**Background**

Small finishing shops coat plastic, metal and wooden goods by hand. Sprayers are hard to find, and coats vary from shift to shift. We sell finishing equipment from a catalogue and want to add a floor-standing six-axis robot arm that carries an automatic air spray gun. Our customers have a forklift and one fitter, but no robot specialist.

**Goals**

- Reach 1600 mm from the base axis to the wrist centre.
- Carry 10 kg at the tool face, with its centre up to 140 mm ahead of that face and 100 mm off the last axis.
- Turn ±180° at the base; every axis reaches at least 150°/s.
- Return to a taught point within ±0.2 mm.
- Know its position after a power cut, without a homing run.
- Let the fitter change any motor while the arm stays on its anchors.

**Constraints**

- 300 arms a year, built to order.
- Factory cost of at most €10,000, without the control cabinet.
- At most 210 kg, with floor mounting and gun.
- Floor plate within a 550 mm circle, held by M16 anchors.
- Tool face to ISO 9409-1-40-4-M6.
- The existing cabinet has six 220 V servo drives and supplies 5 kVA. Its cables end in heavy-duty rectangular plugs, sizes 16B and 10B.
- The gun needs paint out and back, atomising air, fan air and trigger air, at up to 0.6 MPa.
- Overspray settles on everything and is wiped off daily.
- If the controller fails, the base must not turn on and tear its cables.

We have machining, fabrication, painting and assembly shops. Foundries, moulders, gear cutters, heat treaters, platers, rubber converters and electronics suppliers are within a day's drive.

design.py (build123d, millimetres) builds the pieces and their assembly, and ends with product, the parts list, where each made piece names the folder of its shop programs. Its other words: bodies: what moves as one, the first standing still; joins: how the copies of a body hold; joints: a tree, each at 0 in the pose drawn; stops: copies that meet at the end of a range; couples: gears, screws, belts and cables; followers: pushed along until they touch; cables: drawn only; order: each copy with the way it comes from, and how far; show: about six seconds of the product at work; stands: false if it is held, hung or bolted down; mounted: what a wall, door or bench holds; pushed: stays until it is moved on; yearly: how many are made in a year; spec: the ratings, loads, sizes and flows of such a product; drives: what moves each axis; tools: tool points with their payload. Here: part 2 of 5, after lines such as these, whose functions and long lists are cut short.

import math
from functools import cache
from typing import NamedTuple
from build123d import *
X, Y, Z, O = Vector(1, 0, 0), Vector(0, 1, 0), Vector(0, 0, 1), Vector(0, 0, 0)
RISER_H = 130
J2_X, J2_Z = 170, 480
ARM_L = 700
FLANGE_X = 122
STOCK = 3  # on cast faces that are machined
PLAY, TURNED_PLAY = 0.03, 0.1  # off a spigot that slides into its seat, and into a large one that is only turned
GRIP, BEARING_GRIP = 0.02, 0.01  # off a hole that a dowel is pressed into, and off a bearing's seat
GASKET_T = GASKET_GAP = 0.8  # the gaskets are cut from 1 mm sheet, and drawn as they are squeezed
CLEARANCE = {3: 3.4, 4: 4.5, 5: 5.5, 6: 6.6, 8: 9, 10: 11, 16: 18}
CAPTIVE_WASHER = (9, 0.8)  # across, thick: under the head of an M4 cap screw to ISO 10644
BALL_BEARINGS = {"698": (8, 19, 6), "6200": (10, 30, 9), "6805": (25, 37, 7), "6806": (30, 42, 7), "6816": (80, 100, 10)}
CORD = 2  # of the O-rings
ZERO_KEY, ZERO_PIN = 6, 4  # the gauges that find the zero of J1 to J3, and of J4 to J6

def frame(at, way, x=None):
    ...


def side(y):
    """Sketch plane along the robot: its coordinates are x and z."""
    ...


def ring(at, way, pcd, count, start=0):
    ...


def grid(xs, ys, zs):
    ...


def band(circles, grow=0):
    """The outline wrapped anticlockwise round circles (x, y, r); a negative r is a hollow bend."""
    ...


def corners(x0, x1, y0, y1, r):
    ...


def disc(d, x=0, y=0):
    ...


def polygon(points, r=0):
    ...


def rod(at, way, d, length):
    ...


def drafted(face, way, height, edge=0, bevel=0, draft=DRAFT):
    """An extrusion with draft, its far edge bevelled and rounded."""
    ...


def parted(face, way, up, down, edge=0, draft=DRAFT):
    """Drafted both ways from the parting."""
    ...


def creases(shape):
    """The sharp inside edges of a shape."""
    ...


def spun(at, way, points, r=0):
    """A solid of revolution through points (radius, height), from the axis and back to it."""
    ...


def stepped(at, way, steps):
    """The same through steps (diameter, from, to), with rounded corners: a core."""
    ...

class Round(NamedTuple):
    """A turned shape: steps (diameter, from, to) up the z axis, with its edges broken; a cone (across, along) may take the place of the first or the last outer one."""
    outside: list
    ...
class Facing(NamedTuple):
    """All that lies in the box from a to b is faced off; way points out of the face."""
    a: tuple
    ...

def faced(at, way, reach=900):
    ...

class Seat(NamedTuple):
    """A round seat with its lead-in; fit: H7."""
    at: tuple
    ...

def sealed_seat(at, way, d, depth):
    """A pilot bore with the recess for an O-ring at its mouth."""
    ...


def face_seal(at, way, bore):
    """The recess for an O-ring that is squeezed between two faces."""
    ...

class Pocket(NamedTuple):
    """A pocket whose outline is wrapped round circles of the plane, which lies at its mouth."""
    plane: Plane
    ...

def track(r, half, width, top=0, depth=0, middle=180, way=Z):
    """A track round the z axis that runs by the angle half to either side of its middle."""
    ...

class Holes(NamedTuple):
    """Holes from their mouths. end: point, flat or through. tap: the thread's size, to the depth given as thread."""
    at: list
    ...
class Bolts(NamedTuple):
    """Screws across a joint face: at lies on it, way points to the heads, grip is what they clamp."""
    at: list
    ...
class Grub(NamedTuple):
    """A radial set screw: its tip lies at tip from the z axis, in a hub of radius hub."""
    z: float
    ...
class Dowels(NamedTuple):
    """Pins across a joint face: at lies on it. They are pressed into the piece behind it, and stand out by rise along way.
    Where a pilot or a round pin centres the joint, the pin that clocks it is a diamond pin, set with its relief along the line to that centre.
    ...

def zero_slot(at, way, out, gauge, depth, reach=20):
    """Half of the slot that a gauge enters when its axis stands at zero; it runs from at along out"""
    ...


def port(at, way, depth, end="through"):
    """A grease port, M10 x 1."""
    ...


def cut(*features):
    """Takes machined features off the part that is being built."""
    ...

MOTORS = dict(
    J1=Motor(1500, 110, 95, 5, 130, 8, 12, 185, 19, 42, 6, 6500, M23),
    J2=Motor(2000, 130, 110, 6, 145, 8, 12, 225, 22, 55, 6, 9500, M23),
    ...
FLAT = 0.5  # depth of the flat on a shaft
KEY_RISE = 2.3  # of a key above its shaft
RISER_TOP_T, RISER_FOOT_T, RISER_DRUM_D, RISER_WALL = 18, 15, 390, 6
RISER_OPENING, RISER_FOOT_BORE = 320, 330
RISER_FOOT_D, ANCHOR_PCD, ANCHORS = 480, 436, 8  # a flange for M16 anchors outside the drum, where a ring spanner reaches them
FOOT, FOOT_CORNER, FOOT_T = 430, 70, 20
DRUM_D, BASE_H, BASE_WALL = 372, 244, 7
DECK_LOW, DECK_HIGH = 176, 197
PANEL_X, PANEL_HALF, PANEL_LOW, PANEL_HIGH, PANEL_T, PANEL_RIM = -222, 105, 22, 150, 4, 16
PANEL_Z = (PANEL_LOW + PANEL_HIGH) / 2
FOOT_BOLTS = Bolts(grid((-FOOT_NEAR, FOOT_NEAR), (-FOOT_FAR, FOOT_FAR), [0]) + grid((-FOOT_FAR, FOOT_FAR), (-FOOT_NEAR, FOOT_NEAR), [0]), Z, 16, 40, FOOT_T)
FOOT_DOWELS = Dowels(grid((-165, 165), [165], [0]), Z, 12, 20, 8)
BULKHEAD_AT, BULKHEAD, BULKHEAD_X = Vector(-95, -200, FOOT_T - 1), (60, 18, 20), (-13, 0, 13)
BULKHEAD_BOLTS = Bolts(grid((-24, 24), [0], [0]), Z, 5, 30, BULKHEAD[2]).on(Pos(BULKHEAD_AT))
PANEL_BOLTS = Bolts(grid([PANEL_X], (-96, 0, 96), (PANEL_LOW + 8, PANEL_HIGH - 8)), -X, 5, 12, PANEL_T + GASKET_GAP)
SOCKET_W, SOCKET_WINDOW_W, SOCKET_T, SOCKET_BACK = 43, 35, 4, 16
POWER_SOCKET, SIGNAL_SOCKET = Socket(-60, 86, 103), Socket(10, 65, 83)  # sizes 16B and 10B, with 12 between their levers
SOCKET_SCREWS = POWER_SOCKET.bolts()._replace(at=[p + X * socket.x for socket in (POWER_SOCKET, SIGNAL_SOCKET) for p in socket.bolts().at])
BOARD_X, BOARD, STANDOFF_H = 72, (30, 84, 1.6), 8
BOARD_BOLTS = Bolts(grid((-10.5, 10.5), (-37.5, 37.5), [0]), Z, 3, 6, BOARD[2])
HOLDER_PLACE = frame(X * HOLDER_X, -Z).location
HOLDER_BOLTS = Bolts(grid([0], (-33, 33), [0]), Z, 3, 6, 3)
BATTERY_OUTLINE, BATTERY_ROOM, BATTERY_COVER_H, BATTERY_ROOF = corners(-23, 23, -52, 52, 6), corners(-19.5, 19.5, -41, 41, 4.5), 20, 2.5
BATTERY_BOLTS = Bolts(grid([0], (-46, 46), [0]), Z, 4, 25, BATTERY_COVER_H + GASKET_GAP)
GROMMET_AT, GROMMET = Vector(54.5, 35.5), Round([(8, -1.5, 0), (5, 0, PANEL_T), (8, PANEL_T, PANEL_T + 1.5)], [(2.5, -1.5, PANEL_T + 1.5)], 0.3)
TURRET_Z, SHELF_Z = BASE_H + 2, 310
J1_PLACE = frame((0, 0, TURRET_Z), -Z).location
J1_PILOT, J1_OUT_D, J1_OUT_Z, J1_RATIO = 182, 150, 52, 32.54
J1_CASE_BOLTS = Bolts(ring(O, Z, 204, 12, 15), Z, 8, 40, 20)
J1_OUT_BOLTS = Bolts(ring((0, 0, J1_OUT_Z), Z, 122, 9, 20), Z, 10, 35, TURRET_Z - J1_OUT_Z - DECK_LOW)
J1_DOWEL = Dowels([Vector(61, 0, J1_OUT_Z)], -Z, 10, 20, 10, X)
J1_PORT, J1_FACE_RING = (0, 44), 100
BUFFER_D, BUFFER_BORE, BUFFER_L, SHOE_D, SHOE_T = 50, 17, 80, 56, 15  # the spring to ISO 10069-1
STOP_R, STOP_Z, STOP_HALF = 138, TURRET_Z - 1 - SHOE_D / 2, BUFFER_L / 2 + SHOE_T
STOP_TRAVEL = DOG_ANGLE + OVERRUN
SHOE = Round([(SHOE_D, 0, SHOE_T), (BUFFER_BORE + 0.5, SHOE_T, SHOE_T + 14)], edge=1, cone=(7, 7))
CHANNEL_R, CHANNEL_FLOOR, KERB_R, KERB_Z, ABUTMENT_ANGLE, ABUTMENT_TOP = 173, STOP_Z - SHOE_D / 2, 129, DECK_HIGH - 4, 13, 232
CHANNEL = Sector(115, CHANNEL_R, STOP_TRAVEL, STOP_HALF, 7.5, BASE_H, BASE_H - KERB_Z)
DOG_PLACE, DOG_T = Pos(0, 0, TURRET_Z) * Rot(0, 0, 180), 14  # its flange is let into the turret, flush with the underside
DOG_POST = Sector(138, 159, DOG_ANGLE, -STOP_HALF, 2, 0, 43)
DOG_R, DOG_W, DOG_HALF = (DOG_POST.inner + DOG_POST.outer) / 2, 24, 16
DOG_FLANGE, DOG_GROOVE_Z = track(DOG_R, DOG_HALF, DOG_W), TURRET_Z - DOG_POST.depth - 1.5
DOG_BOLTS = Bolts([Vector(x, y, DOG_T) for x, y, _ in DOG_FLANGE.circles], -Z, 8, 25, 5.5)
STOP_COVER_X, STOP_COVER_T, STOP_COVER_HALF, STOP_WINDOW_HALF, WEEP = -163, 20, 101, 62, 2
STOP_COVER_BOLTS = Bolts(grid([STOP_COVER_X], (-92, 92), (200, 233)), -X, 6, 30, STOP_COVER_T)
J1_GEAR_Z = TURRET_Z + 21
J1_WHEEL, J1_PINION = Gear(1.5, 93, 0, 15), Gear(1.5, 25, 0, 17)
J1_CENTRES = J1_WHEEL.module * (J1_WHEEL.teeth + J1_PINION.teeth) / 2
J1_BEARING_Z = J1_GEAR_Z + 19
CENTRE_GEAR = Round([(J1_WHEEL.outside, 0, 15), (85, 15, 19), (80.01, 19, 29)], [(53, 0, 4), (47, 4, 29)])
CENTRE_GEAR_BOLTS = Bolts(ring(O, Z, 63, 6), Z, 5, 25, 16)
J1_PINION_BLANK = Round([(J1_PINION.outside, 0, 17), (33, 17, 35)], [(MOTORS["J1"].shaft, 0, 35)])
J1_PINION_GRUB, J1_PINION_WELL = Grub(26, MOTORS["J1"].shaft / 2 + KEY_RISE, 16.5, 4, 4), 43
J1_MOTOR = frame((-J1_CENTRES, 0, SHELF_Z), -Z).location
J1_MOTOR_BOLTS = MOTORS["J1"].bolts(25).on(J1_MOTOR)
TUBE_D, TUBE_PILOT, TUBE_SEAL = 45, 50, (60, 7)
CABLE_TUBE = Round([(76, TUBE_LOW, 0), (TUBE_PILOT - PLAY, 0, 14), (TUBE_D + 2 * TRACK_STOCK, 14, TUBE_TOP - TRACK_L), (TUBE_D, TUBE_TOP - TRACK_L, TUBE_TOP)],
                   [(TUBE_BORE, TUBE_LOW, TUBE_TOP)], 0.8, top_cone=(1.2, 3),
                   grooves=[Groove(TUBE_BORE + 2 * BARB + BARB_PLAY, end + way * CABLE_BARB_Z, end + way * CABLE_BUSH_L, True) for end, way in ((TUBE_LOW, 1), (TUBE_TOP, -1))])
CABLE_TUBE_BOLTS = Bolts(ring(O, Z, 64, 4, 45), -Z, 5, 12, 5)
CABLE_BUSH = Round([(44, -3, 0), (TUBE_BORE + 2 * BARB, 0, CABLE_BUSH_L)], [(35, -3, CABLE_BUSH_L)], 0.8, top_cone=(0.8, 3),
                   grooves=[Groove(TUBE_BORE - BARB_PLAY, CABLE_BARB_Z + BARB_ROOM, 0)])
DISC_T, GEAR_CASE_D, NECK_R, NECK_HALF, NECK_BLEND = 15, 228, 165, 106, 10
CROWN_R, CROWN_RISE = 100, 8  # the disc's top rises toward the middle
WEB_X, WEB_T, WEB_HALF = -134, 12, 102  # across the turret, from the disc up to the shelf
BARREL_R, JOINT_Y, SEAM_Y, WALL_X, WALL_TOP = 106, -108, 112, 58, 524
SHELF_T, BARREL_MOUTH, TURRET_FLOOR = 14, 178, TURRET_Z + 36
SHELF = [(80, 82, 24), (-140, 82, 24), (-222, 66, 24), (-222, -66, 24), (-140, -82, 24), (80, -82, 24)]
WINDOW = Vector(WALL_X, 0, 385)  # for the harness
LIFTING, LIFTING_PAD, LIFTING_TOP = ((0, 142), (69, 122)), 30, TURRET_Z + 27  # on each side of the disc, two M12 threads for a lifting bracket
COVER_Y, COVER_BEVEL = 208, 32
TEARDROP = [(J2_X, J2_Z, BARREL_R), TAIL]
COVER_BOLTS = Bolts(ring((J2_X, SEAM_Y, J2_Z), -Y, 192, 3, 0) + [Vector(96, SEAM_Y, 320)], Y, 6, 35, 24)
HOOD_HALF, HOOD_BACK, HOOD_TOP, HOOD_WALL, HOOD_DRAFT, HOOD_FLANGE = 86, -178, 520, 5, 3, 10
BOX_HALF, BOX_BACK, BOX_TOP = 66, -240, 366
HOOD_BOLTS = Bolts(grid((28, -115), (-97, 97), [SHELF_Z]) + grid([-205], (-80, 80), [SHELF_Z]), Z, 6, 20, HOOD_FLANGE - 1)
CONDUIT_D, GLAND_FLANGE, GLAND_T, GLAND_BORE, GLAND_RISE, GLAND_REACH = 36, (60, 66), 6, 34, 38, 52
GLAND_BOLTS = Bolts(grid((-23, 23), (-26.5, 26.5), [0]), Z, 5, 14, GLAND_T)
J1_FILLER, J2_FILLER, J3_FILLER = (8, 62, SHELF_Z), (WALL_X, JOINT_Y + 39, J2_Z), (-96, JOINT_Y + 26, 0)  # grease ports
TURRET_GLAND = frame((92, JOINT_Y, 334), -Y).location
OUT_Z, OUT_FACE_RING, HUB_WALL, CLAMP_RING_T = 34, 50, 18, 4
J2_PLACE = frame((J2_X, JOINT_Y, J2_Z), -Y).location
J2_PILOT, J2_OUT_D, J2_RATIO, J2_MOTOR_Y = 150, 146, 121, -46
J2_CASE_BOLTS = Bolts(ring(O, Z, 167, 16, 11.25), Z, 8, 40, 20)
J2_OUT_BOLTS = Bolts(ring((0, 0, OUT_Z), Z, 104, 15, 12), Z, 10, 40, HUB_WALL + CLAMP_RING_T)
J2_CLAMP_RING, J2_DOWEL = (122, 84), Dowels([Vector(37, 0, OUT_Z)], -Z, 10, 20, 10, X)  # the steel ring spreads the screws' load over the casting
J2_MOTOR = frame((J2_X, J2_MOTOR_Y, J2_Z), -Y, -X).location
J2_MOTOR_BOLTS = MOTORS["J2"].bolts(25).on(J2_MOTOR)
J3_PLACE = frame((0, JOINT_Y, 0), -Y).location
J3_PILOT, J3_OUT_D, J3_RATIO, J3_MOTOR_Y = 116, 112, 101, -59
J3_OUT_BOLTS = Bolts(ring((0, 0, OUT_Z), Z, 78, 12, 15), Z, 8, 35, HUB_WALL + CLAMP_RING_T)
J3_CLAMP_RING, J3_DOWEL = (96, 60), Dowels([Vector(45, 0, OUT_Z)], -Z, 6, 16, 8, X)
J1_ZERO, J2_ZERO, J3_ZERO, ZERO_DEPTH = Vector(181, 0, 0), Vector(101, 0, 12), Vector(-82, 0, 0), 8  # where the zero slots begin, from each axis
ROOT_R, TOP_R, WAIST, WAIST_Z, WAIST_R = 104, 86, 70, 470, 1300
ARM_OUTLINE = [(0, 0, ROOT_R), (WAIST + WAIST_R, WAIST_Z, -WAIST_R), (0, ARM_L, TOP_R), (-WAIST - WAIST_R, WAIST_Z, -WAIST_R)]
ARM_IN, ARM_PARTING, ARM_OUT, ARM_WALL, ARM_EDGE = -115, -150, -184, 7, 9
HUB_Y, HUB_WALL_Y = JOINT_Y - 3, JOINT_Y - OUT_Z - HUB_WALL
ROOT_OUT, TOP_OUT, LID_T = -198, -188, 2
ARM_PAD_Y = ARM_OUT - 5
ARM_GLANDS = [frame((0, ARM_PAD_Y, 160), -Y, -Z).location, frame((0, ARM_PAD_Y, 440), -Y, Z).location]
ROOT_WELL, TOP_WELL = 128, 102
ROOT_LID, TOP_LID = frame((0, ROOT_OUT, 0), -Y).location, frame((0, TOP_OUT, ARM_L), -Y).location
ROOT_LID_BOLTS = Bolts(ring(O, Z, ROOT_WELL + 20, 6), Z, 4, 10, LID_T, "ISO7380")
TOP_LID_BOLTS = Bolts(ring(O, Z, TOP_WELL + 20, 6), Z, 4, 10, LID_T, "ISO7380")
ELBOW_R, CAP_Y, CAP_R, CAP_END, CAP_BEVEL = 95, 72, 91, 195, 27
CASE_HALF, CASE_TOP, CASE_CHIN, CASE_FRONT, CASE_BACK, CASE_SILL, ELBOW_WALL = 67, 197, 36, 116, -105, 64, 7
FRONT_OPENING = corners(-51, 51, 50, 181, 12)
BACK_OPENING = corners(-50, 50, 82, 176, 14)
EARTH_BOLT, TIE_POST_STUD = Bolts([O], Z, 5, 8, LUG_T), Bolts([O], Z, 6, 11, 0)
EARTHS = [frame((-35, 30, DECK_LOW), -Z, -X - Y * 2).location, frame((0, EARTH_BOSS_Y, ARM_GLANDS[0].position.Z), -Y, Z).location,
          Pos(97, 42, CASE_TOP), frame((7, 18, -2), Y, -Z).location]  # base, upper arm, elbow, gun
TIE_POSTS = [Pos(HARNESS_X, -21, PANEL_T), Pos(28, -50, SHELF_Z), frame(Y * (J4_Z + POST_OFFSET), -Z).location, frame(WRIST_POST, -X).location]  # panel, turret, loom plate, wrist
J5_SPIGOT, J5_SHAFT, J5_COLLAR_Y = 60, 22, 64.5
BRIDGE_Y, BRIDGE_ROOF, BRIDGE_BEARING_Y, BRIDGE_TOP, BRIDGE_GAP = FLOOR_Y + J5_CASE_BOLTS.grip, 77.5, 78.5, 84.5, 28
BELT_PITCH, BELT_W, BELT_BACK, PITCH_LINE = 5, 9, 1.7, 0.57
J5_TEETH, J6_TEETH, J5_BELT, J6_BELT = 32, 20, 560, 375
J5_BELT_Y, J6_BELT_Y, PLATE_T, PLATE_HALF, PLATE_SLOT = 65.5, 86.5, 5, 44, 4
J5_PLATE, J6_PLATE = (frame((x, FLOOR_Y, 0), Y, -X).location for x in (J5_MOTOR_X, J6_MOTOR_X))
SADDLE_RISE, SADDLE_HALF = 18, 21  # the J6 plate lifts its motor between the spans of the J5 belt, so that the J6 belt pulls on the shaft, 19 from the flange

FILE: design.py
J5_MOTOR, J6_MOTOR = J5_PLATE, J6_PLATE * Pos(0, 0, SADDLE_RISE)
# The plates' screws have captive washers, which bridge the slots
J5_PLATE_BOLTS, J6_PLATE_BOLTS = (Bolts(grid((-x, x), (-39, 39), [0]), Z, 4, 12, PLATE_T + CAPTIVE_WASHER[1], "ISO10644") for x in (18, 11))
J5_MOTOR_BOLTS, J6_MOTOR_BOLTS = MOTORS["J5"].bolts(12), MOTORS["J6"].bolts(10)


class Pulley(NamedTuple):
    """Its z is the wrist's y. The grooves run from low to high, and a flange stands at one end of them."""
    teeth: int
    low: float
    high: float
    blank: Round
    grub: Grub = None


def pulley_d(teeth):
    return round(teeth * BELT_PITCH / math.pi - 2 * PITCH_LINE, 2)


J5_D, J6_D = pulley_d(J5_TEETH), pulley_d(J6_TEETH)
J5_MOTOR_PULLEY = Pulley(J5_TEETH, 64.5, 76, Round([(22, 60, 63), (55, 63, 64.5), (J5_D, 64.5, 76)], [(11, 60, 76)], 0.3), Grub(70, 5.5 - FLAT, J5_D / 2, 5, 16))
J5_PULLEY = Pulley(J5_TEETH, J5_COLLAR_Y, 74.7, Round([(J5_D, J5_COLLAR_Y, 74.7), (55, 74.7, 76.5)], [(J5_SHAFT, J5_COLLAR_Y, 76.5)], 0.3))
J5_PULLEY_BOLTS = Bolts(ring(Z * J5_COLLAR_Y, Z, 32, 4, 45), Z, 3, 14, 8.5)
J6_MOTOR_PULLEY = Pulley(J6_TEETH, 85.5, 96, Round([(20, 77.5, 84), (35, 84, 85.5), (J6_D, 85.5, 96)], [(8, 77.5, 96)], 0.3), Grub(80.7, 4 - FLAT, 10, 4, 6))
J6_PULLEY = Pulley(J6_TEETH, 85.5, 95.7, Round([(11, BRIDGE_TOP, 85.5), (J6_D, 85.5, 95.7), (35, 95.7, 97.5)], [(8, BRIDGE_TOP, 97.5)], 0.3), Grub(91, 4 - FLAT, J6_D / 2, 4, 8))
CROSS_AXIS = frame(O, Y).location

# ---------------------------------------------------------------- wrist head
HEAD_OUTLINE = [(-8, 0, 50), (56, -28, 14), (56, 28, 14)]
HEAD_NEAR, HEAD_FAR, HEAD_WELL, HEAD_FLOOR, SNOUT_D, SNOUT_X = 37, -50, 54, 24, 73, 104
HEAD_LID = frame((0, HEAD_FAR, 0), -Y).location
HEAD_LID_BOLTS = Bolts(ring(O, Z, 63, 4, 45), Z, 3, 8, LID_T, "ISO7380")
MITRE_MODULE, MITRE_TEETH, MITRE_FACE, MITRE_BACK, MITRE_HUB, SHAFT_D = 1.25, 20, 6, 23, 22, 8
MITRE_GRUB = Grub(19, SHAFT_D / 2 - FLAT, MITRE_HUB / 2, 4, 6)
CROSS_BEARING_Y, J6_BEARING_X = 25, (30, 66)
SHIM = Round([(14, MITRE_BACK, MITRE_BACK + 0.5)], [(SHAFT_D, MITRE_BACK, MITRE_BACK + 0.5)], 0)  # behind each mitre gear, chosen to set the mesh
MITRE_SEAT, CROSS_END = SHIM.ends[1], J6_PULLEY.blank.ends[1]
CROSS_SHAFT = Round([(SHAFT_D - 0.01, 10, MITRE_SEAT), (11, MITRE_SEAT, CROSS_BEARING_Y), (SHAFT_D - 0.01, CROSS_BEARING_Y, CROSS_END)], edge=0.4)
J6_SHAFT = Round([(SHAFT_D - 0.01, 10, MITRE_SEAT), (10.01, MITRE_SEAT, 39), (14, 39, 66), (10.01, 66, 76), (SHAFT_D - 0.02, 76, 94)], edge=0.4)
J6_SPACER = Round([(29.9, 39, 66)], [(26, 39, 66)], 0.4)
WAVE_WASHER, WAVE_GAP, WAVE_X = (24.5, 29.5, 0.46), 1.5, J6_BEARING_X[1] + BALL_BEARINGS["6200"][2]  # presses the bearings and their spacer against the head's shoulder
CROSS_FLATS, J6_FLATS = ((14, 22), (86, CROSS_END)), ((14, 22), (77, 94))
J6_AXIS = frame(O, X).location
J6_PLACE = frame((SNOUT_X, 0, 0), X).location
J6_PILOT, J6_OUT_Z, J6_RATIO, J6_NOSE = 56, 8, 80, WAVE_X + WAVE_GAP - SNOUT_X
J6_CASE = Round([(29.8, J6_NOSE, -26), (J6_PILOT - PLAY, -26, 0), (73, 0, 7)], [(23, J6_NOSE, -22), (46.2, -22, 7)])
J6_OUTPUT = Round([(46, -20, J6_OUT_Z), (16 - PLAY, J6_OUT_Z, J6_OUT_Z + 3)], [(38, -20, -3)])
J6_INPUT = Round([(14, -27, -18), (37, -18, -8)], [(SHAFT_D, -27, -10)])
J6_INPUT_BOLT = Bolts([Z * -10], Z, 3, 8, 2)
J6_CASE_PCD = 64
J6_CASE_BOLTS = Bolts(ring(O, Z, J6_CASE_PCD, 8, 22.5), Z, 3, 12, 4)
J6_ZERO = Y * J6_CASE_PCD / 2  # at zero the gauge pin passes the flange's collar and a spare hole of the reducer's case, and enters the head

# Tool flange to ISO 9409-1-40-4-M6; its face is z = 0
FLANGE_T = FLANGE_X - SNOUT_X - J6_OUT_Z
FLANGE_COLLAR_D, FLANGE_COLLAR_T = 72, 4  # it carries the gauge hole
TOOL_FLANGE = Round([(FLANGE_COLLAR_D, -FLANGE_T, FLANGE_COLLAR_T - FLANGE_T), (49.98, FLANGE_COLLAR_T - FLANGE_T, 0)], [(16, -FLANGE_T, -4), (25, -4, 0)])
FLANGE_BOLTS = Bolts(ring((0, 0, -FLANGE_T), Z, 39, 8, 22.5), Z, 3, 12, 6)
FLANGE_DOWEL = Dowels([Vector(20, 0, 0)], -Z, 6, 12, 5, X)

# ---------------------------------------------------------------- gun
ADAPTOR_T, POST, POST_L, ROD_D, ROD_Z, ROD_ENDS, GUN_X = 14, 35, 176, 12, 165, (-155, 70), -132
ADAPTOR = Round([(25 - PLAY, -3, 0), (66, 0, ADAPTOR_T)], edge=0.8)
ADAPTOR_BOLTS = Bolts(ring(O, Z, 40, 4, 45), Z, 6, 16, 7.5)
POST_BOLT = Bolts([Vector(0, 0, ADAPTOR_T)], Z, 10, 50, 36)
POST_PIN = [Vector(-12.5, 0, ADAPTOR_T)]
ROD_GRUB = Grub(ROD_Z, ROD_D / 2 - 0.02, POST / 2, 6, 10)
GUN_BODY, GUN_EYE = (34, 36, 52), 13
GUN_GRUB = Grub(GUN_EYE, ROD_D / 2 - 0.02, GUN_BODY[1] / 2, 6, 12)
GUN_PLACE = Pos(GUN_X, 0, ROD_Z - GUN_EYE)


# ---------------------------------------------------------------- riser
RISER_TOP_CUTS = [FOOT_BOLTS.tapped(RISER_TOP_T), *FOOT_DOWELS.tight()]
ANCHOR_HOLES = Holes(ring(Z * RISER_FOOT_T, Z, ANCHOR_PCD, ANCHORS, 180 / ANCHORS), Z, CLEARANCE[16], RISER_FOOT_T)


def make_riser_top():
    with BuildPart() as part:
        with BuildSketch():
            RectangleRounded(FOOT, FOOT, 5)
            Circle(RISER_OPENING / 2, mode=Mode.SUBTRACT)
        extrude(amount=-RISER_TOP_T)
        cut(*RISER_TOP_CUTS)
    return part.part


def make_riser_drum():
    with BuildPart() as part:
        with BuildSketch():
            Circle(RISER_DRUM_D / 2)
            Circle(RISER_DRUM_D / 2 - RISER_WALL, mode=Mode.SUBTRACT)
        extrude(amount=RISER_H - RISER_TOP_T - RISER_FOOT_T)
    return part.part


def make_riser_foot():
    with BuildPart() as part:
        with BuildSketch():
            Circle(RISER_FOOT_D / 2)
            Circle(RISER_FOOT_BORE / 2, mode=Mode.SUBTRACT)
        extrude(amount=RISER_FOOT_T)
        cut(ANCHOR_HOLES)
    return part.part


# ---------------------------------------------------------------- base
def cored(outside, room, features):
    """A casting: its outer form, less the room that its cores leave, less what is machined."""
    with BuildPart() as part:
        add(outside)
        add(room, mode=Mode.SUBTRACT)
        cut(*features)
    return part.part


PANEL_WINDOW = corners(PANEL_RIM - PANEL_HALF, PANEL_HALF - PANEL_RIM, PANEL_LOW + PANEL_RIM, PANEL_HIGH - PANEL_RIM, 10)


@cache
def base_outside():
    half, near = FOOT / 2, FOOT / 2 - FOOT_CORNER
    foot = [Vector(half, y).rotate(Axis.Z, 90 * k) for k in range(4) for y in (-near, near)]
    with BuildPart() as part:
        add(drafted(Plane.XY.offset(-STOCK) * polygon(foot, 8), Z, FOOT_T + STOCK + 1, 3))
        add(spun(O, Z, [(DRUM_D / 2, 0), (DRUM_D / 2 - 4.5, BASE_H + STOCK)]))
        fillet([e for e in part.edges().filter_by(GeomType.CIRCLE) if abs(e.center().Z - FOOT_T - 1) < 0.1 and e.radius > 100], 8)
        add(drafted(Plane.XY.offset(-STOCK) * band(corners(PANEL_X - 4.5, -120, -PANEL_HALF - 5, PANEL_HALF + 5, 5)), Z, PANEL_HIGH + STOCK + 2, draft=1))
        pad = corners(STOP_COVER_X - STOCK - 2, -120, -STOP_COVER_HALF - 1, STOP_COVER_HALF + 1, 5)  # for the cover of the J1 stop
        add(drafted(Plane.XY.offset(PANEL_HIGH) * band(pad), Z, BASE_H + STOCK - PANEL_HIGH, draft=1))
        fillet(creases(part.solid()), 5)
    return part.part


@cache
def base_room():
    r = DRUM_D / 2 - BASE_WALL
    with BuildPart() as part:
        add(spun(O, Z, [(r, -10), (r - 3.5, DECK_LOW + 6), (105, DECK_LOW + 6), (85, DECK_LOW - STOCK)], 5))
        add(spun(O, Z, [(100, DECK_HIGH), (115, DECK_HIGH - 4), (r - 4.5, DECK_HIGH - 4), (r - 4.5, BASE_H + 10)], 5))
        # For the J1 stop the wall and the deck are thicker, and the two abutments stand on the deck
        backing = CHANNEL._replace(inner=122, outer=DRUM_D / 2 + 10, half=STOP_TRAVEL + ABUTMENT_ANGLE, corner=5, top=KERB_Z - 1)
        add(drafted(backing._replace(inner=CHANNEL_R - STOCK - 1).outline(), Z, BASE_H + 10 - KERB_Z, draft=1), mode=Mode.SUBTRACT)
        add(drafted(backing._replace(inner=90, top=DECK_LOW + 7).outline(), -Z, 5, 3), mode=Mode.SUBTRACT)
        add(drafted(backing._replace(inner=CHANNEL.inner - 8, half=STOP_TRAVEL + 5).outline(), Z, STOCK + 1, 2), mode=Mode.SUBTRACT)
        abutments = drafted(backing.outline(), Z, ABUTMENT_TOP - backing.top, 3) - CHANNEL._replace(inner=100, outer=220, beyond=STOP_HALF - STOCK, depth=60).solids()
        add(abutments - track(DOG_R, 85, DOG_W - 2 * STOCK, BASE_H, BASE_H - DOG_GROOVE_Z - STOCK).solids(), mode=Mode.SUBTRACT)
        add(rod((0, 0, DECK_LOW - 10), Z, TUBE_PILOT - 2 * STOCK, 40))
        extrude(Plane.YZ.offset(-130) * band(PANEL_WINDOW), 105, -X)
    return part.part


DRAIN = Holes([Vector(0, -DRUM_D / 2, DECK_HIGH + 1.5)], -Y, 10, 18)  # the trough round the reducer drains to the outside
DECK_HOLES = Holes([Vector(130, 0, DECK_HIGH - 4).rotate(Axis.Z, angle) for angle in (-97, -35, 35, 97)], Z, 9, 11, "through", 10, 11, 1)  # it is clamped by them on the mill; then they are plugged
BASE_CUTS = [
    faced(O, -Z),
    FOOT_DOWELS.slip(),
    Seat((0, 0, DECK_LOW - 6), -Z, 150, 6, lead=0),
    J1_OUT_BOLTS.on(J1_PLACE).clear(),
    sealed_seat((0, 0, DECK_LOW), -Z, TUBE_PILOT, 14)[0],
    CABLE_TUBE_BOLTS.on(Pos(0, 0, DECK_LOW)).tapped(),
    EARTH_BOLT.on(EARTHS[0]).tapped(),
    port((*J1_PORT[::-1], DECK_LOW), -Z, DECK_HIGH - DECK_LOW),
    faced((0, 0, BASE_H), Z),
    Seat((0, 0, DECK_HIGH + 1), Z, J1_OUT_D, DECK_HIGH + 1 - TURRET_Z + J1_OUT_Z, True, 1.5),
    face_seal((0, 0, TURRET_Z - J1_OUT_Z), Z, J1_FACE_RING),
    Seat((0, 0, TURRET_Z - J1_OUT_Z - 0.8 * CORD), Z, TUBE_PILOT, TURRET_Z - J1_OUT_Z - DECK_LOW, True),
    *J1_DOWEL.on(J1_PLACE).tight(),
    CHANNEL,
    CHANNEL._replace(inner=KERB_R, top=KERB_Z, depth=KERB_Z - CHANNEL_FLOOR),
    *(track(DOG_R, 9, DOG_W, ABUTMENT_TOP, ABUTMENT_TOP - DOG_GROOVE_Z, 180 + hand * 61) for hand in (1, -1)),  # the dog passes through the abutments
    zero_slot(J1_ZERO + Z * BASE_H, Z, X, ZERO_KEY, ZERO_DEPTH, 8),
    Pocket(Plane(BULKHEAD_AT + Z * STOCK), Z, corners(-33, 33, -21, 12, 5.5), STOCK),
    BULKHEAD_BOLTS.tapped(),
    FOOT_BOLTS.sunk(3, 28),
    FOOT_BOLTS.clear(True),
    faced((PANEL_X, 0, 0), -X),
    PANEL_BOLTS.tapped(),
    Facing((STOP_COVER_X - 30, -200, CHANNEL_FLOOR), (STOP_COVER_X, 200, BASE_H + 60), -X),
    Pocket(Plane.YZ.offset(STOP_COVER_X), -X, corners(-STOP_WINDOW_HALF, STOP_WINDOW_HALF, CHANNEL_FLOOR, BASE_H + 8, 5.5), 3),  # blunts the window's edges
    STOP_COVER_BOLTS.tapped(),
]


def make_base():
    return cored(base_outside(), base_room(), [DRAIN, DECK_HOLES, *BASE_CUTS])


PANEL_HOLES = [SOCKET_SCREWS.tapped(PANEL_T), HOLDER_BOLTS.on(HOLDER_PLACE).tapped(PANEL_T), BATTERY_BOLTS.on(HOLDER_PLACE).tapped(PANEL_T),
               TIE_POST_STUD.on(TIE_POSTS[0]).tapped(PANEL_T).from_behind(), Holes(BOARD_BOLTS.on(Pos(BOARD_X, 0)).at, -Z, 4.2, PANEL_T),
               Holes([GROMMET_AT], -Z, GROMMET.outside[1][0], PANEL_T)]


def panel_outline():
    with BuildSketch() as sketch:
        RectangleRounded(2 * PANEL_HALF, PANEL_HIGH - PANEL_LOW, 6)
        with Locations(*[(p.Y, p.Z - PANEL_Z) for p in PANEL_BOLTS.at]):
            Circle(CLEARANCE[PANEL_BOLTS.size] / 2, mode=Mode.SUBTRACT)
    return sketch.sketch


def make_connector_panel():
    with BuildPart() as part:
        with BuildSketch():
            add(panel_outline())
            for socket in (POWER_SOCKET, SIGNAL_SOCKET):
                with Locations((socket.x, 0)):
                    RectangleRounded(SOCKET_WINDOW_W, socket.window, 3, mode=Mode.SUBTRACT)
        extrude(amount=PANEL_T)
        cut(*PANEL_HOLES)
    return part.part


def make_panel_gasket():
    with BuildPart() as part:
        with BuildSketch():
            add(panel_outline())
            RectangleRounded(2 * (PANEL_HALF - PANEL_RIM), PANEL_HIGH - PANEL_LOW - 2 * PANEL_RIM, 10, mode=Mode.SUBTRACT)
        extrude(amount=GASKET_T)
    return part.part


BATTERY_COVER_CUTS = [Pocket(Plane.XY.offset(GASKET_GAP), -Z, BATTERY_ROOM, BATTERY_COVER_H - BATTERY_ROOF), BATTERY_BOLTS.clear(True, GASKET_GAP)]


def make_battery_cover():
    with BuildPart() as part:
        with BuildSketch(Plane.XY.offset(GASKET_GAP)):
            add(band(BATTERY_OUTLINE))
        extrude(amount=BATTERY_COVER_H)
        cut(*BATTERY_COVER_CUTS)
    return part.part


def make_battery_gasket():
    with BuildPart() as part:
        with BuildSketch():
            add(band(BATTERY_OUTLINE))
            add(band(BATTERY_ROOM), mode=Mode.SUBTRACT)
            with Locations(*BATTERY_BOLTS.at):
                Circle(CLEARANCE[BATTERY_BOLTS.size] / 2, mode=Mode.SUBTRACT)
        extrude(amount=GASKET_T)
    return part.part


def make_battery_board():
    with BuildPart() as part:
        with BuildSketch():
            Rectangle(*BOARD[:2])
            with Locations(*BOARD_BOLTS.at):
                Circle(1.6, mode=Mode.SUBTRACT)
        extrude(amount=BOARD[2])
    return part.part


def turned(shape, *features):
    """A piece that is turned, then drilled and milled."""
    with BuildPart() as part:
        revolve(shape.section(), Axis.Z)
        cut(*features)
    return part.part


def make_cable_tube():
    return turned(CABLE_TUBE, CABLE_TUBE_BOLTS.clear())


@cache
def make_cable_bush():
    return turned(CABLE_BUSH)


@cache
def make_stop_shoe():
    return turned(SHOE)


def make_stop_buffer():
    return turned(Round([(BUFFER_D, 0, BUFFER_L)], [(BUFFER_BORE, 0, BUFFER_L)], 0))


DOG_HOLES = [DOG_BOLTS.sunk(DOG_T - DOG_BOLTS.grip), DOG_BOLTS.clear()]


def make_stop_dog():
    with BuildPart() as part:
        extrude(DOG_FLANGE.outline(), DOG_T, Z)
        extrude(DOG_POST.outline(), DOG_POST.depth, -Z)
        cut(*DOG_HOLES)
    return part.part


def stop_cover_outline(grow=0):
    """Flat outside; its hollow carries the wall of the channel across the window."""
    with BuildSketch(mode=Mode.PRIVATE) as sketch:
        with Locations((STOP_COVER_X - STOP_COVER_T / 2, 0)):
            RectangleRounded(STOP_COVER_T + 2 * grow, 2 * (STOP_COVER_HALF + grow), 2 + grow)
        Circle(CHANNEL_R - grow, mode=Mode.SUBTRACT)
    return sketch.face()


def make_stop_cover():
    """The gap under it lets the channel drain."""
    with BuildPart() as part:
        extrude(Plane.XY.offset(BASE_H) * stop_cover_outline(), BASE_H - CHANNEL_FLOOR - WEEP, -Z)
        cut(STOP_COVER_BOLTS.clear())
    return part.part


def geared(blank, gear, *features):
    with BuildPart() as part:
        revolve(blank.section(), Axis.Z)
        cut(*features)
        gaps = Face(disc(gear.outside + 4).outer_wire(), [gear.outline().outer_wire()])
        extrude(Plane.XY.offset(gear.low) * gaps, gear.high - gear.low, Z, clean=False, mode=Mode.SUBTRACT)
    return part.part


def keyway(motor, low, high):
    return Facing((0, -motor.key / 2, low), (motor.shaft / 2 + KEY_RISE + 0.3, motor.key / 2, high), Z)


CENTRE_GEAR_HOLES = [CENTRE_GEAR_BOLTS.sunk(CENTRE_GEAR.ends[1] - CENTRE_GEAR_BOLTS.grip), CENTRE_GEAR_BOLTS.clear()]


def make_centre_gear():
    return geared(CENTRE_GEAR, J1_WHEEL, *CENTRE_GEAR_HOLES)


def make_j1_pinion():
    return geared(J1_PINION_BLANK, J1_PINION, keyway(MOTORS["J1"], *J1_PINION_BLANK.ends), J1_PINION_GRUB.hole())


# ---------------------------------------------------------------- turret
J2_AT = Vector(J2_X, 0, J2_Z)
J2_MARK = (JOINT_Y + 2, JOINT_Y + 54, J2_Z - 30, J2_Z + 22)
TAIL_PAD = [(93, 338, 31), (93, 420, 31)]


@cache
def turret_outside():
    low, top = TURRET_Z - 6, SHELF_Z + 5
    with BuildSketch() as neck:
        Circle(NECK_R)
        add(band(corners(20, 200, -NECK_HALF, NECK_HALF, 1)), mode=Mode.INTERSECT)
        fillet(neck.vertices().filter_by(lambda v: v.X > 100 and abs(v.Y) > 50), 16)
    with BuildSketch() as rounded:
        Circle(NECK_R - 0.1)
        add(band(corners(20, 200, 0.1 - NECK_HALF, NECK_HALF - 0.1, 16)), mode=Mode.INTERSECT)
        fillet(rounded.vertices().filter_by(lambda v: v.X > 100 and abs(v.Y) > 50), 16)
    with BuildPart() as foot:  # the blend from the disc into the neck; its edges lie just under both
        with Locations((0, 0, TURRET_Z + DISC_T - 0.1)):
            Cone(DRUM_D / 2, 0, CROWN_RISE * DRUM_D / (DRUM_D - 2 * CROWN_R), align=(Align.CENTER, Align.CENTER, Align.MIN))
        extrude(Plane.XY.offset(TURRET_Z + DISC_T) * rounded.sketch, 35, Z)
        fillet(creases(foot.solid()), NECK_BLEND)
        add(rod(O, Z, DRUM_D - 12, SHELF_Z), mode=Mode.INTERSECT)
    flank = [(WEB_T / 2 + 10, TURRET_Z + 3), (WEB_T / 2 + 10, TURRET_Z + DISC_T), (WEB_T / 2, TURRET_Z + DISC_T),
             (WEB_T / 2, SHELF_Z - SHELF_T), (WEB_T / 2 + 10, SHELF_Z - SHELF_T), (WEB_T / 2 + 10, SHELF_Z - 2)]
    web = polygon([(WEB_X + hand * x, z) for hand in (1, -1) for x, z in flank[::hand]], 4.5)
    with BuildPart() as part:
        add(spun(O, Z, [(DRUM_D / 2, low - 10), (DRUM_D / 2, TURRET_Z + DISC_T), (CROWN_R, TURRET_Z + DISC_T + CROWN_RISE)], 4))
        add(parted(side(0) * band(corners(170, 199, low - 9, TURRET_Z + DISC_T + 1, 4)), Y, 22, 22, 3))  # J1 zero mark
        add(rod((0, 0, low), Z, GEAR_CASE_D - 20, 80))
        add(spun(O, Z, [(GEAR_CASE_D / 2, low), (GEAR_CASE_D / 2, TURRET_Z + 26), (GEAR_CASE_D / 2 - 12, TURRET_Z + 34)], 4))
        add(rod((-J1_CENTRES, 0, low), Z, 68, 80))
        add(parted(side(0) * band(corners(-150, -40, SHELF_Z - 23, 340, 3)), Y, 60, 60))  # under the J1 motor
        extrude(Plane.XY.offset(low) * neck.sketch, WALL_TOP - low + 10, Z)
        add(parted(side(0) * polygon([(-260, SHELF_Z - SHELF_T - 2), (90, SHELF_Z - SHELF_T - 2), (90, 340), (-260, 340)]), Y, 120, 120, draft=1)
            & Solid.extrude(band([*SHELF[:3], (-225, 0, 24), *SHELF[3:]]), Z * 400))
        add(parted(side(0) * polygon([(-243, low), (-140, low), (-140, TURRET_Z + 10), (-234, TURRET_Z + 10), (-234, SHELF_Z), (-243, SHELF_Z)], 3), Y, 60, 60, draft=1))
        add(parted(side(0) * band(corners(-240, -110, TURRET_Z, SHELF_Z, 2)), Y, 5, 5))
        profile = [(-280, low), (210, low), (210, J2_Z - 40), (110, WALL_TOP + 2), (WALL_X - 5, WALL_TOP + 2), (WALL_X - 5, top), (-280, top)]
        add(parted(side(0) * polygon(profile, 5), Y, 200, 200, draft=1), mode=Mode.INTERSECT)
        add(spun(J2_AT, Y, [(BARREL_R - 1, JOINT_Y - STOCK), (BARREL_R + 1, 0), (BARREL_R - 1, SEAM_Y + STOCK)]))
        add(drafted(side(0) * band(TAIL_PAD, 2), Y, SEAM_Y + STOCK, draft=1))
        gland = TURRET_GLAND.position
        add(drafted(side(0) * band(corners(gland.X - 32, gland.X + 35, gland.Z - 35, gland.Z + 35, 10)), -Y, STOCK - JOINT_Y, draft=1))
        add(drafted(Plane.YZ.offset(J2_X + 90) * band(corners(*J2_MARK, 7)), X, BARREL_R + 9 - 90, 4, draft=5))
        fillet([e for e in creases(part.solid()) if e.center().Z > SHELF_Z - 10], 4)
        fillet([e for e in creases(part.solid()) if e.center().X < 180], 2)
        add(foot.part)
        add(parted(side(0) * web, Y, WEB_HALF, WEB_HALF, draft=1))
        for hand in (1, -1):
            for x, y in LIFTING:
                pad = band(corners(x - LIFTING_PAD / 2, x + LIFTING_PAD / 2, TURRET_Z + 6, LIFTING_TOP, 8))
                add(drafted(side(hand * 95) * pad, Y * hand, y + LIFTING_PAD / 2 - 95, 5))
    return part.part


@cache
def turret_room():
    wall = 8
    with BuildSketch() as neck:
        Circle(NECK_R - wall)
        add(band(corners(WALL_X + wall, 200, wall - NECK_HALF, NECK_HALF - wall, 1)), mode=Mode.INTERSECT)
        fillet(neck.vertices().filter_by(lambda v: v.X > 100 and abs(v.Y) > 50), 10)
    with BuildPart() as part:
        extrude(Plane.XY.offset(TURRET_FLOOR) * neck.sketch, J2_Z - BARREL_R - TURRET_FLOOR, Z)
        add([rod((0, 0, TURRET_Z), Z, 172, SHELF_Z - TURRET_Z), rod(COVER_BOLTS.at[-1], -Y, 20, 22)], mode=Mode.SUBTRACT)
        extrude(side(J2_MOTOR_Y + STOCK) * band(corners(WALL_X + wall, 124, 360, J2_Z, 8)), NECK_HALF - wall - J2_MOTOR_Y - STOCK - 6, Y)
        add(stepped(J2_AT, Y, [(J2_PILOT - 6, JOINT_Y - 10, JOINT_Y + 34), (MOTORS["J2"].pilot - 6, JOINT_Y + 34, J2_MOTOR_Y + STOCK),
                               (194, J2_MOTOR_Y + STOCK, SEAM_Y - 20), (BARREL_MOUTH, SEAM_Y - 20, SEAM_Y + 10)]))
        add(stepped(O, Z, [(J1_PILOT - 6, TURRET_Z - 10, TURRET_Z + 16), (144, TURRET_Z + 16, J1_BEARING_Z - 4), (84, J1_BEARING_Z - 4, J1_BEARING_Z + 7)]))
        add(stepped(X * -J1_CENTRES, Z, [(J1_PINION_WELL - 2 * STOCK, J1_GEAR_Z, SHELF_Z - 10)]))
    return part.part


LIFTING_THREADS = Bolts([Vector(x, hand * y, TURRET_Z) for x, y in LIFTING for hand in (1, -1)], -Z, 12, 20, 0).tapped(LIFTING_TOP - TURRET_Z)

SHELF_THREADS = HOOD_BOLTS._replace(at=HOOD_BOLTS.at[2:]).tapped(SHELF_T + 3)
TURRET_CUTS = [
    faced((0, 0, TURRET_Z), -Z),
    *sealed_seat((0, 0, TURRET_Z), -Z, J1_PILOT, 19),
    Seat((0, 0, TURRET_Z + 19), -Z, 150, J1_BEARING_Z - TURRET_Z - 20),
    Seat((0, 0, J1_BEARING_Z - 1), -Z, BALL_BEARINGS["6816"][1] - BEARING_GRIP, 11, True),
    Seat((0, 0, J1_BEARING_Z + 10), -Z, 94, 2, lead=0),
    J1_CASE_BOLTS.on(J1_PLACE).tapped(),
    track(DOG_R, DOG_HALF, DOG_W + 0.1, TURRET_Z, DOG_T, 0, -Z),
    DOG_BOLTS.on(DOG_PLACE).tapped(TURRET_FLOOR - TURRET_Z - DOG_T),
    LIFTING_THREADS,
    zero_slot(J1_ZERO + Z * TURRET_Z, -Z, X, ZERO_KEY, ZERO_DEPTH),
    Facing((-400, -300, SHELF_Z), (WALL_X - 12, 300, SHELF_Z + 12), Z),
    Seat((0, 0, SHELF_Z), Z, TUBE_SEAL[0], TUBE_SEAL[1], True),
    Seat((0, 0, SHELF_Z - TUBE_SEAL[1]), Z, 50, 6),
    *sealed_seat(J1_MOTOR.position, Z, MOTORS["J1"].pilot, 6),
    Seat(J1_MOTOR.position - Z * 6, Z, J1_PINION_WELL, SHELF_Z - 6 - J1_GEAR_Z + 3),
    J1_MOTOR_BOLTS.tapped(),
    HOOD_BOLTS._replace(at=HOOD_BOLTS.at[:2]).tapped(),
    SHELF_THREADS,
    port(J1_FILLER, Z, SHELF_Z - J1_BEARING_Z + 2),
    TIE_POST_STUD.on(TIE_POSTS[1]).tapped(),
    Facing((0, -300, SHELF_Z), (WALL_X, 300, 700), -X),
    Seat(WINDOW, -X, 100, 14, lead=1),
    port(J2_FILLER, -X, J2_X - WALL_X - J2_PILOT / 2 + 3, "point"),
    Facing((0, JOINT_Y - 20, 292), (400, JOINT_Y, 700), -Y),
    *sealed_seat(J2_PLACE.position, -Y, J2_PILOT, 37),
    Seat(J2_PLACE.position + Y * 37, -Y, MOTORS["J2"].pilot, 26, True, 0),  # in line with the reducer's seat
    J2_CASE_BOLTS.on(J2_PLACE).tapped(),
    zero_slot(J2_PLACE.position + J2_ZERO, -Y, X, ZERO_KEY, ZERO_DEPTH),
    Seat(TURRET_GLAND.position, -Y, GLAND_BORE, 12, lead=1),
    GLAND_BOLTS.on(TURRET_GLAND).tapped(12),
    Facing((0, SEAM_Y, 292), (400, SEAM_Y + 20, 700), Y),
    Seat(J2_MOTOR.position + Y * 4, Y, 170, 4, lead=0),
    sealed_seat(J2_MOTOR.position, Y, MOTORS["J2"].pilot, 26)[0],
    J2_MOTOR_BOLTS.tapped(),
    COVER_BOLTS.tapped(),
]


def make_turret():
    return cored(turret_outside(), turret_room(), TURRET_CUTS)


def hood_form(wall):
    """The hood over the J1 motor, and the junction box behind it; the hood runs on past the front, the box into the hood."""
    floor = Plane.XY.offset(SHELF_Z - STOCK - bool(wall))
    hood = drafted(floor * band(corners(HOOD_BACK, 160, -HOOD_HALF, HOOD_HALF, 52), -wall), Z, HOOD_TOP - wall - floor.origin.Z, 34 - wall, draft=HOOD_DRAFT)
    return hood + drafted(floor * band(corners(BOX_BACK, -100, -BOX_HALF, BOX_HALF, 20), -wall), Z, BOX_TOP - wall - floor.origin.Z, 12 - wall, draft=HOOD_DRAFT)


@cache
def hood_outside():
    floor = Plane.XY.offset(SHELF_Z - STOCK)
    with BuildPart() as part:
        add(hood_form(0))
        add(drafted(floor * band(SHELF), Z, HOOD_FLANGE + STOCK, 3))
        split(bisect_by=Plane.YZ.offset(WALL_X + STOCK), keep=Keep.BOTTOM)
        fillet(creases(part.solid()), 4)
    return part.part


HOOD_CUTS = [faced((0, 0, SHELF_Z), -Z), HOOD_BOLTS.clear(True), faced((WALL_X - 0.2, 0, 0), X), HOOD_BOLTS.sunk(3, 12)]


def make_hood():
    return cored(hood_outside(), hood_form(HOOD_WALL), HOOD_CUTS)


COVER_RIM_Y = SEAM_Y + GASKET_GAP


@cache
def shoulder_cover_outside():
    return drafted(side(COVER_RIM_Y - STOCK) * band(TEARDROP), Y, COVER_Y - COVER_RIM_Y + STOCK, 5, COVER_BEVEL)


@cache
def shoulder_cover_room():
    rim, wall = side(COVER_RIM_Y - STOCK), 6
    height = COVER_Y - rim.origin.Y
    with BuildSketch() as inside:
        add(disc(2 * (BARREL_R - wall), J2_X, J2_Z))
        add(band([(93, 352, 21), (97, 420, 21)]))
        for p in COVER_BOLTS.at[:3]:
            add(disc(30, p.X, p.Z), mode=Mode.SUBTRACT)
        fillet(inside.vertices().filter_by(lambda v: v.Y > 375), 7)
    with BuildPart() as room:
        add(drafted(side(rim.origin.Y - 1) * inside.face(), Y, height - wall + 1))
        add(drafted(side(rim.origin.Y - 2) * band(TEARDROP, 2 - wall), Y, height - wall + 1, 3, COVER_BEVEL - 2), mode=Mode.INTERSECT)
    return room.part


COVER_GROOVE, TAIL_GROOVE, COVER_GROOVE_L = 20, 15, 73
SHOULDER_COVER_CUTS = [
    faced((0, COVER_RIM_Y, 0), -Y),
    COVER_BOLTS.clear(True, GASKET_GAP),
    *COVER_BOLTS.scallops(side(0), (J2_X, J2_Z), COVER_GROOVE, COVER_GROOVE_L)[:2],
    COVER_BOLTS.scallops(side(0), (J2_X, J2_Z), TAIL_GROOVE, COVER_GROOVE_L)[3],
    COVER_BOLTS._replace(at=COVER_BOLTS.at[2:3]).sunk(COVER_GROOVE_L, 13),  # a closed well for the screw in the face
]


def make_shoulder_cover():
    return cored(shoulder_cover_outside(), shoulder_cover_room(), SHOULDER_COVER_CUTS)


def make_shoulder_gasket():
    with BuildPart() as part:
        with BuildSketch():
            add(disc(2 * BARREL_R - 3, J2_X, J2_Z))
            add(band(TAIL_PAD, -1))
            add(disc(BARREL_MOUTH + 2, J2_X, J2_Z), mode=Mode.SUBTRACT)
            with Locations(*[(p.X, p.Z) for p in COVER_BOLTS.at]):
                Circle(CLEARANCE[COVER_BOLTS.size] / 2, mode=Mode.SUBTRACT)
        extrude(amount=GASKET_T)
    return part.part


# ---------------------------------------------------------------- upper arm
TOP_AT = Vector(0, 0, ARM_L)


@cache
def upper_arm_outside():
    parting = side(ARM_PARTING)
    with BuildPart() as part:
        add(drafted(parting * band(ARM_OUTLINE), Y, ARM_IN - ARM_PARTING, ARM_EDGE))
        add(drafted(parting * band(ARM_OUTLINE), -Y, ARM_PARTING - ARM_OUT, ARM_EDGE))
        for at, r, out in ((O, ROOT_R, ROOT_OUT), (TOP_AT, TOP_R, TOP_OUT)):
            add(spun(at, Y, [(r - 12, out - STOCK), (r + 0.8, ARM_OUT + 12), (r + 1.2, ARM_PARTING - 9), (r + 1.2, ARM_PARTING + 9), (r + 0.4, HUB_Y + STOCK)], 2))
        for gland in ARM_GLANDS:
            z = gland.position.Z
            add(drafted(parting * band(corners(-36, 36, z - 36, z + 36, 10)), -Y, ARM_PARTING - ARM_PAD_Y + STOCK, 2))
        add(drafted(parting * band([(ROOT_R - 10, 12, 9), (ROOT_R + 3, 13, 9)]), Y, ARM_IN - ARM_PARTING, 4))  # J2 zero mark
        fillet(creases(part.solid()), 2)
    return part.part


@cache
def upper_arm_room():
    with BuildSketch() as inside:
        add(band(ARM_OUTLINE, -ARM_WALL))
        add([disc(2 * ROOT_R + 2), disc(2 * TOP_R + 2, 0, ARM_L)], mode=Mode.SUBTRACT)
        fillet(inside.vertices().filter_by(lambda v: v.Y < 100 or v.Y > ARM_L - 60), 8)
    with BuildPart() as part:
        extrude(side(ARM_IN - ARM_WALL) * inside.face(), ARM_IN - ARM_OUT - 2 * ARM_WALL, -Y)
        fillet(part.edges().filter_by(lambda e: e.bounding_box().size.Y < 0.01), 4)
        add(spun(EARTHS[1].position, Y, [(8, -2), (10, 12)], 2), mode=Mode.SUBTRACT)
        for gland in ARM_GLANDS:
            add(rod((0, ARM_PARTING, gland.position.Z), -Y, GLAND_BORE + 6, 50))
        for at, flange, well, out in ((O, 184, ROOT_WELL, ROOT_OUT), (TOP_AT, 146, TOP_WELL, TOP_OUT)):
            add(stepped(at, Y, [(flange, HUB_Y - 25, HUB_Y + 10)]))
            add(stepped(at, Y, [(well, out - 10, HUB_WALL_Y - STOCK)]))
    return part.part


def hub_cuts(at, flange, pilot, bolts, dowel, well, lid, lid_bolts):
    face, wall, place = at + Y * HUB_Y, at + Y * HUB_WALL_Y, Pos(at) * J3_PLACE
    return [Seat(face, Y, flange, 28, lead=1), Seat(face - Y * 28, Y, pilot, 3, True), face_seal(at + Y * (JOINT_Y - OUT_Z), Y, OUT_FACE_RING),
            *dowel.on(place).tight(), Seat(lid.position - Y * 5, -Y, well + 80, 5, lead=0), Seat(wall - Y * 4, -Y, well - 4, 4, lead=0),
            bolts._replace(grip=HUB_WALL).on(place).clear(), port(wall, -Y, HUB_WALL), lid_bolts.on(lid).tapped()]


UPPER_ARM_CUTS = [
    faced((0, HUB_Y, 0), Y),
    *hub_cuts(O, 190, J2_OUT_D, J2_OUT_BOLTS, J2_DOWEL, ROOT_WELL, ROOT_LID, ROOT_LID_BOLTS),
    *hub_cuts(TOP_AT, 152, J3_OUT_D, J3_OUT_BOLTS, J3_DOWEL, TOP_WELL, TOP_LID, TOP_LID_BOLTS),
    zero_slot(J2_ZERO + Y * HUB_Y, Y, X, ZERO_KEY, ZERO_DEPTH),
    zero_slot(TOP_AT + J3_ZERO + Y * HUB_Y, Y, -X, ZERO_KEY, ZERO_DEPTH, 8),
    Facing((-100, ARM_PAD_Y - 10, 112), (100, ARM_PAD_Y, 600), -Y),
    *(GLAND_BOLTS.on(gland).tapped(ARM_OUT + ARM_WALL - ARM_PAD_Y) for gland in ARM_GLANDS),
    Seat(EARTHS[1].position - Y * 3, -Y, 24, 3, lead=0),
    EARTH_BOLT.on(EARTHS[1]).tapped(),
]


def make_upper_arm():
    return cored(upper_arm_outside(), upper_arm_room(), UPPER_ARM_CUTS)


def clamp_ring(sizes, bolts):
    with BuildPart() as part:
        with BuildSketch():
            Circle(sizes[0] / 2)
            Circle(sizes[1] / 2, mode=Mode.SUBTRACT)
            with Locations(*[(p.X, p.Y) for p in bolts.at]):
                Circle(CLEARANCE[bolts.size] / 2, mode=Mode.SUBTRACT)
        extrude(amount=CLAMP_RING_T)
    return part.part


def make_j2_clamp_ring():
    return clamp_ring(J2_CLAMP_RING, J2_OUT_BOLTS)


def make_j3_clamp_ring():
    return clamp_ring(J3_CLAMP_RING, J3_OUT_BOLTS)


def lid(bolts):
    with BuildPart() as part:
        with BuildSketch():
            Circle(round(bolts.at[0].length + 1.8 * bolts.size))
            with Locations(*bolts.at):
                Circle(CLEARANCE[bolts.size] / 2, mode=Mode.SUBTRACT)
        extrude(amount=LID_T)
    return part.part


def make_root_lid():
    return lid(ROOT_LID_BOLTS)


def make_top_lid():
    return lid(TOP_LID_BOLTS)


# ---------------------------------------------------------------- elbow
CASE_OUTLINE = [(0, 0, ELBOW_R - 1), (CASE_FRONT - 5, CASE_CHIN + 5, 10), (CASE_FRONT - 5, CASE_TOP - 5, 10), (CASE_BACK + 5, CASE_TOP - 5, 10), (CASE_BACK + 5, CASE_SILL + 5, 10)]


@cache
def elbow_outside():
    with BuildPart() as part:
        add(parted(side(0) * band(CASE_OUTLINE), Y, CASE_HALF, CASE_HALF, 6))
        add(spun(O, Y, [(ELBOW_R - 2, JOINT_Y - STOCK), (ELBOW_R + 0.5, 0), (ELBOW_R - 1.5, CAP_Y + STOCK)]))
        fillet(creases(part.solid()), 4)
    return part.part


@cache
def elbow_room():
    half = CASE_HALF - ELBOW_WALL
    inside = [(0, 0, ELBOW_R - 10), (CASE_FRONT - 30, CASE_CHIN + 15, 8), (CASE_FRONT - 30, CASE_TOP - 18, 8), (CASE_BACK + 27, CASE_TOP - 18, 8), (CASE_BACK + 27, CASE_SILL + 14, 8)]
    with BuildPart() as part:
        extrude(side(-half) * band(inside), 2 * half, Y)
        fillet(part.edges().filter_by(lambda e: e.bounding_box().size.Y < 0.01), 5)
        add(rod((0, J3_MOTOR_Y + STOCK, 0), -Y, 132, 20), mode=Mode.SUBTRACT)
        add(stepped(O, Y, [(J3_PILOT - 6, JOINT_Y - 10, JOINT_Y + 28), (MOTORS["J3"].pilot - 6, JOINT_Y + 28, J3_MOTOR_Y + STOCK),
                           (144, J3_MOTOR_Y + STOCK, CAP_Y + 10)]))
        extrude(Plane.YZ.offset(60) * band(FRONT_OPENING), CASE_FRONT - 50, X)
        extrude(Plane.YZ.offset(-60) * band(BACK_OPENING), -CASE_BACK - 50, -X)
    return part.part
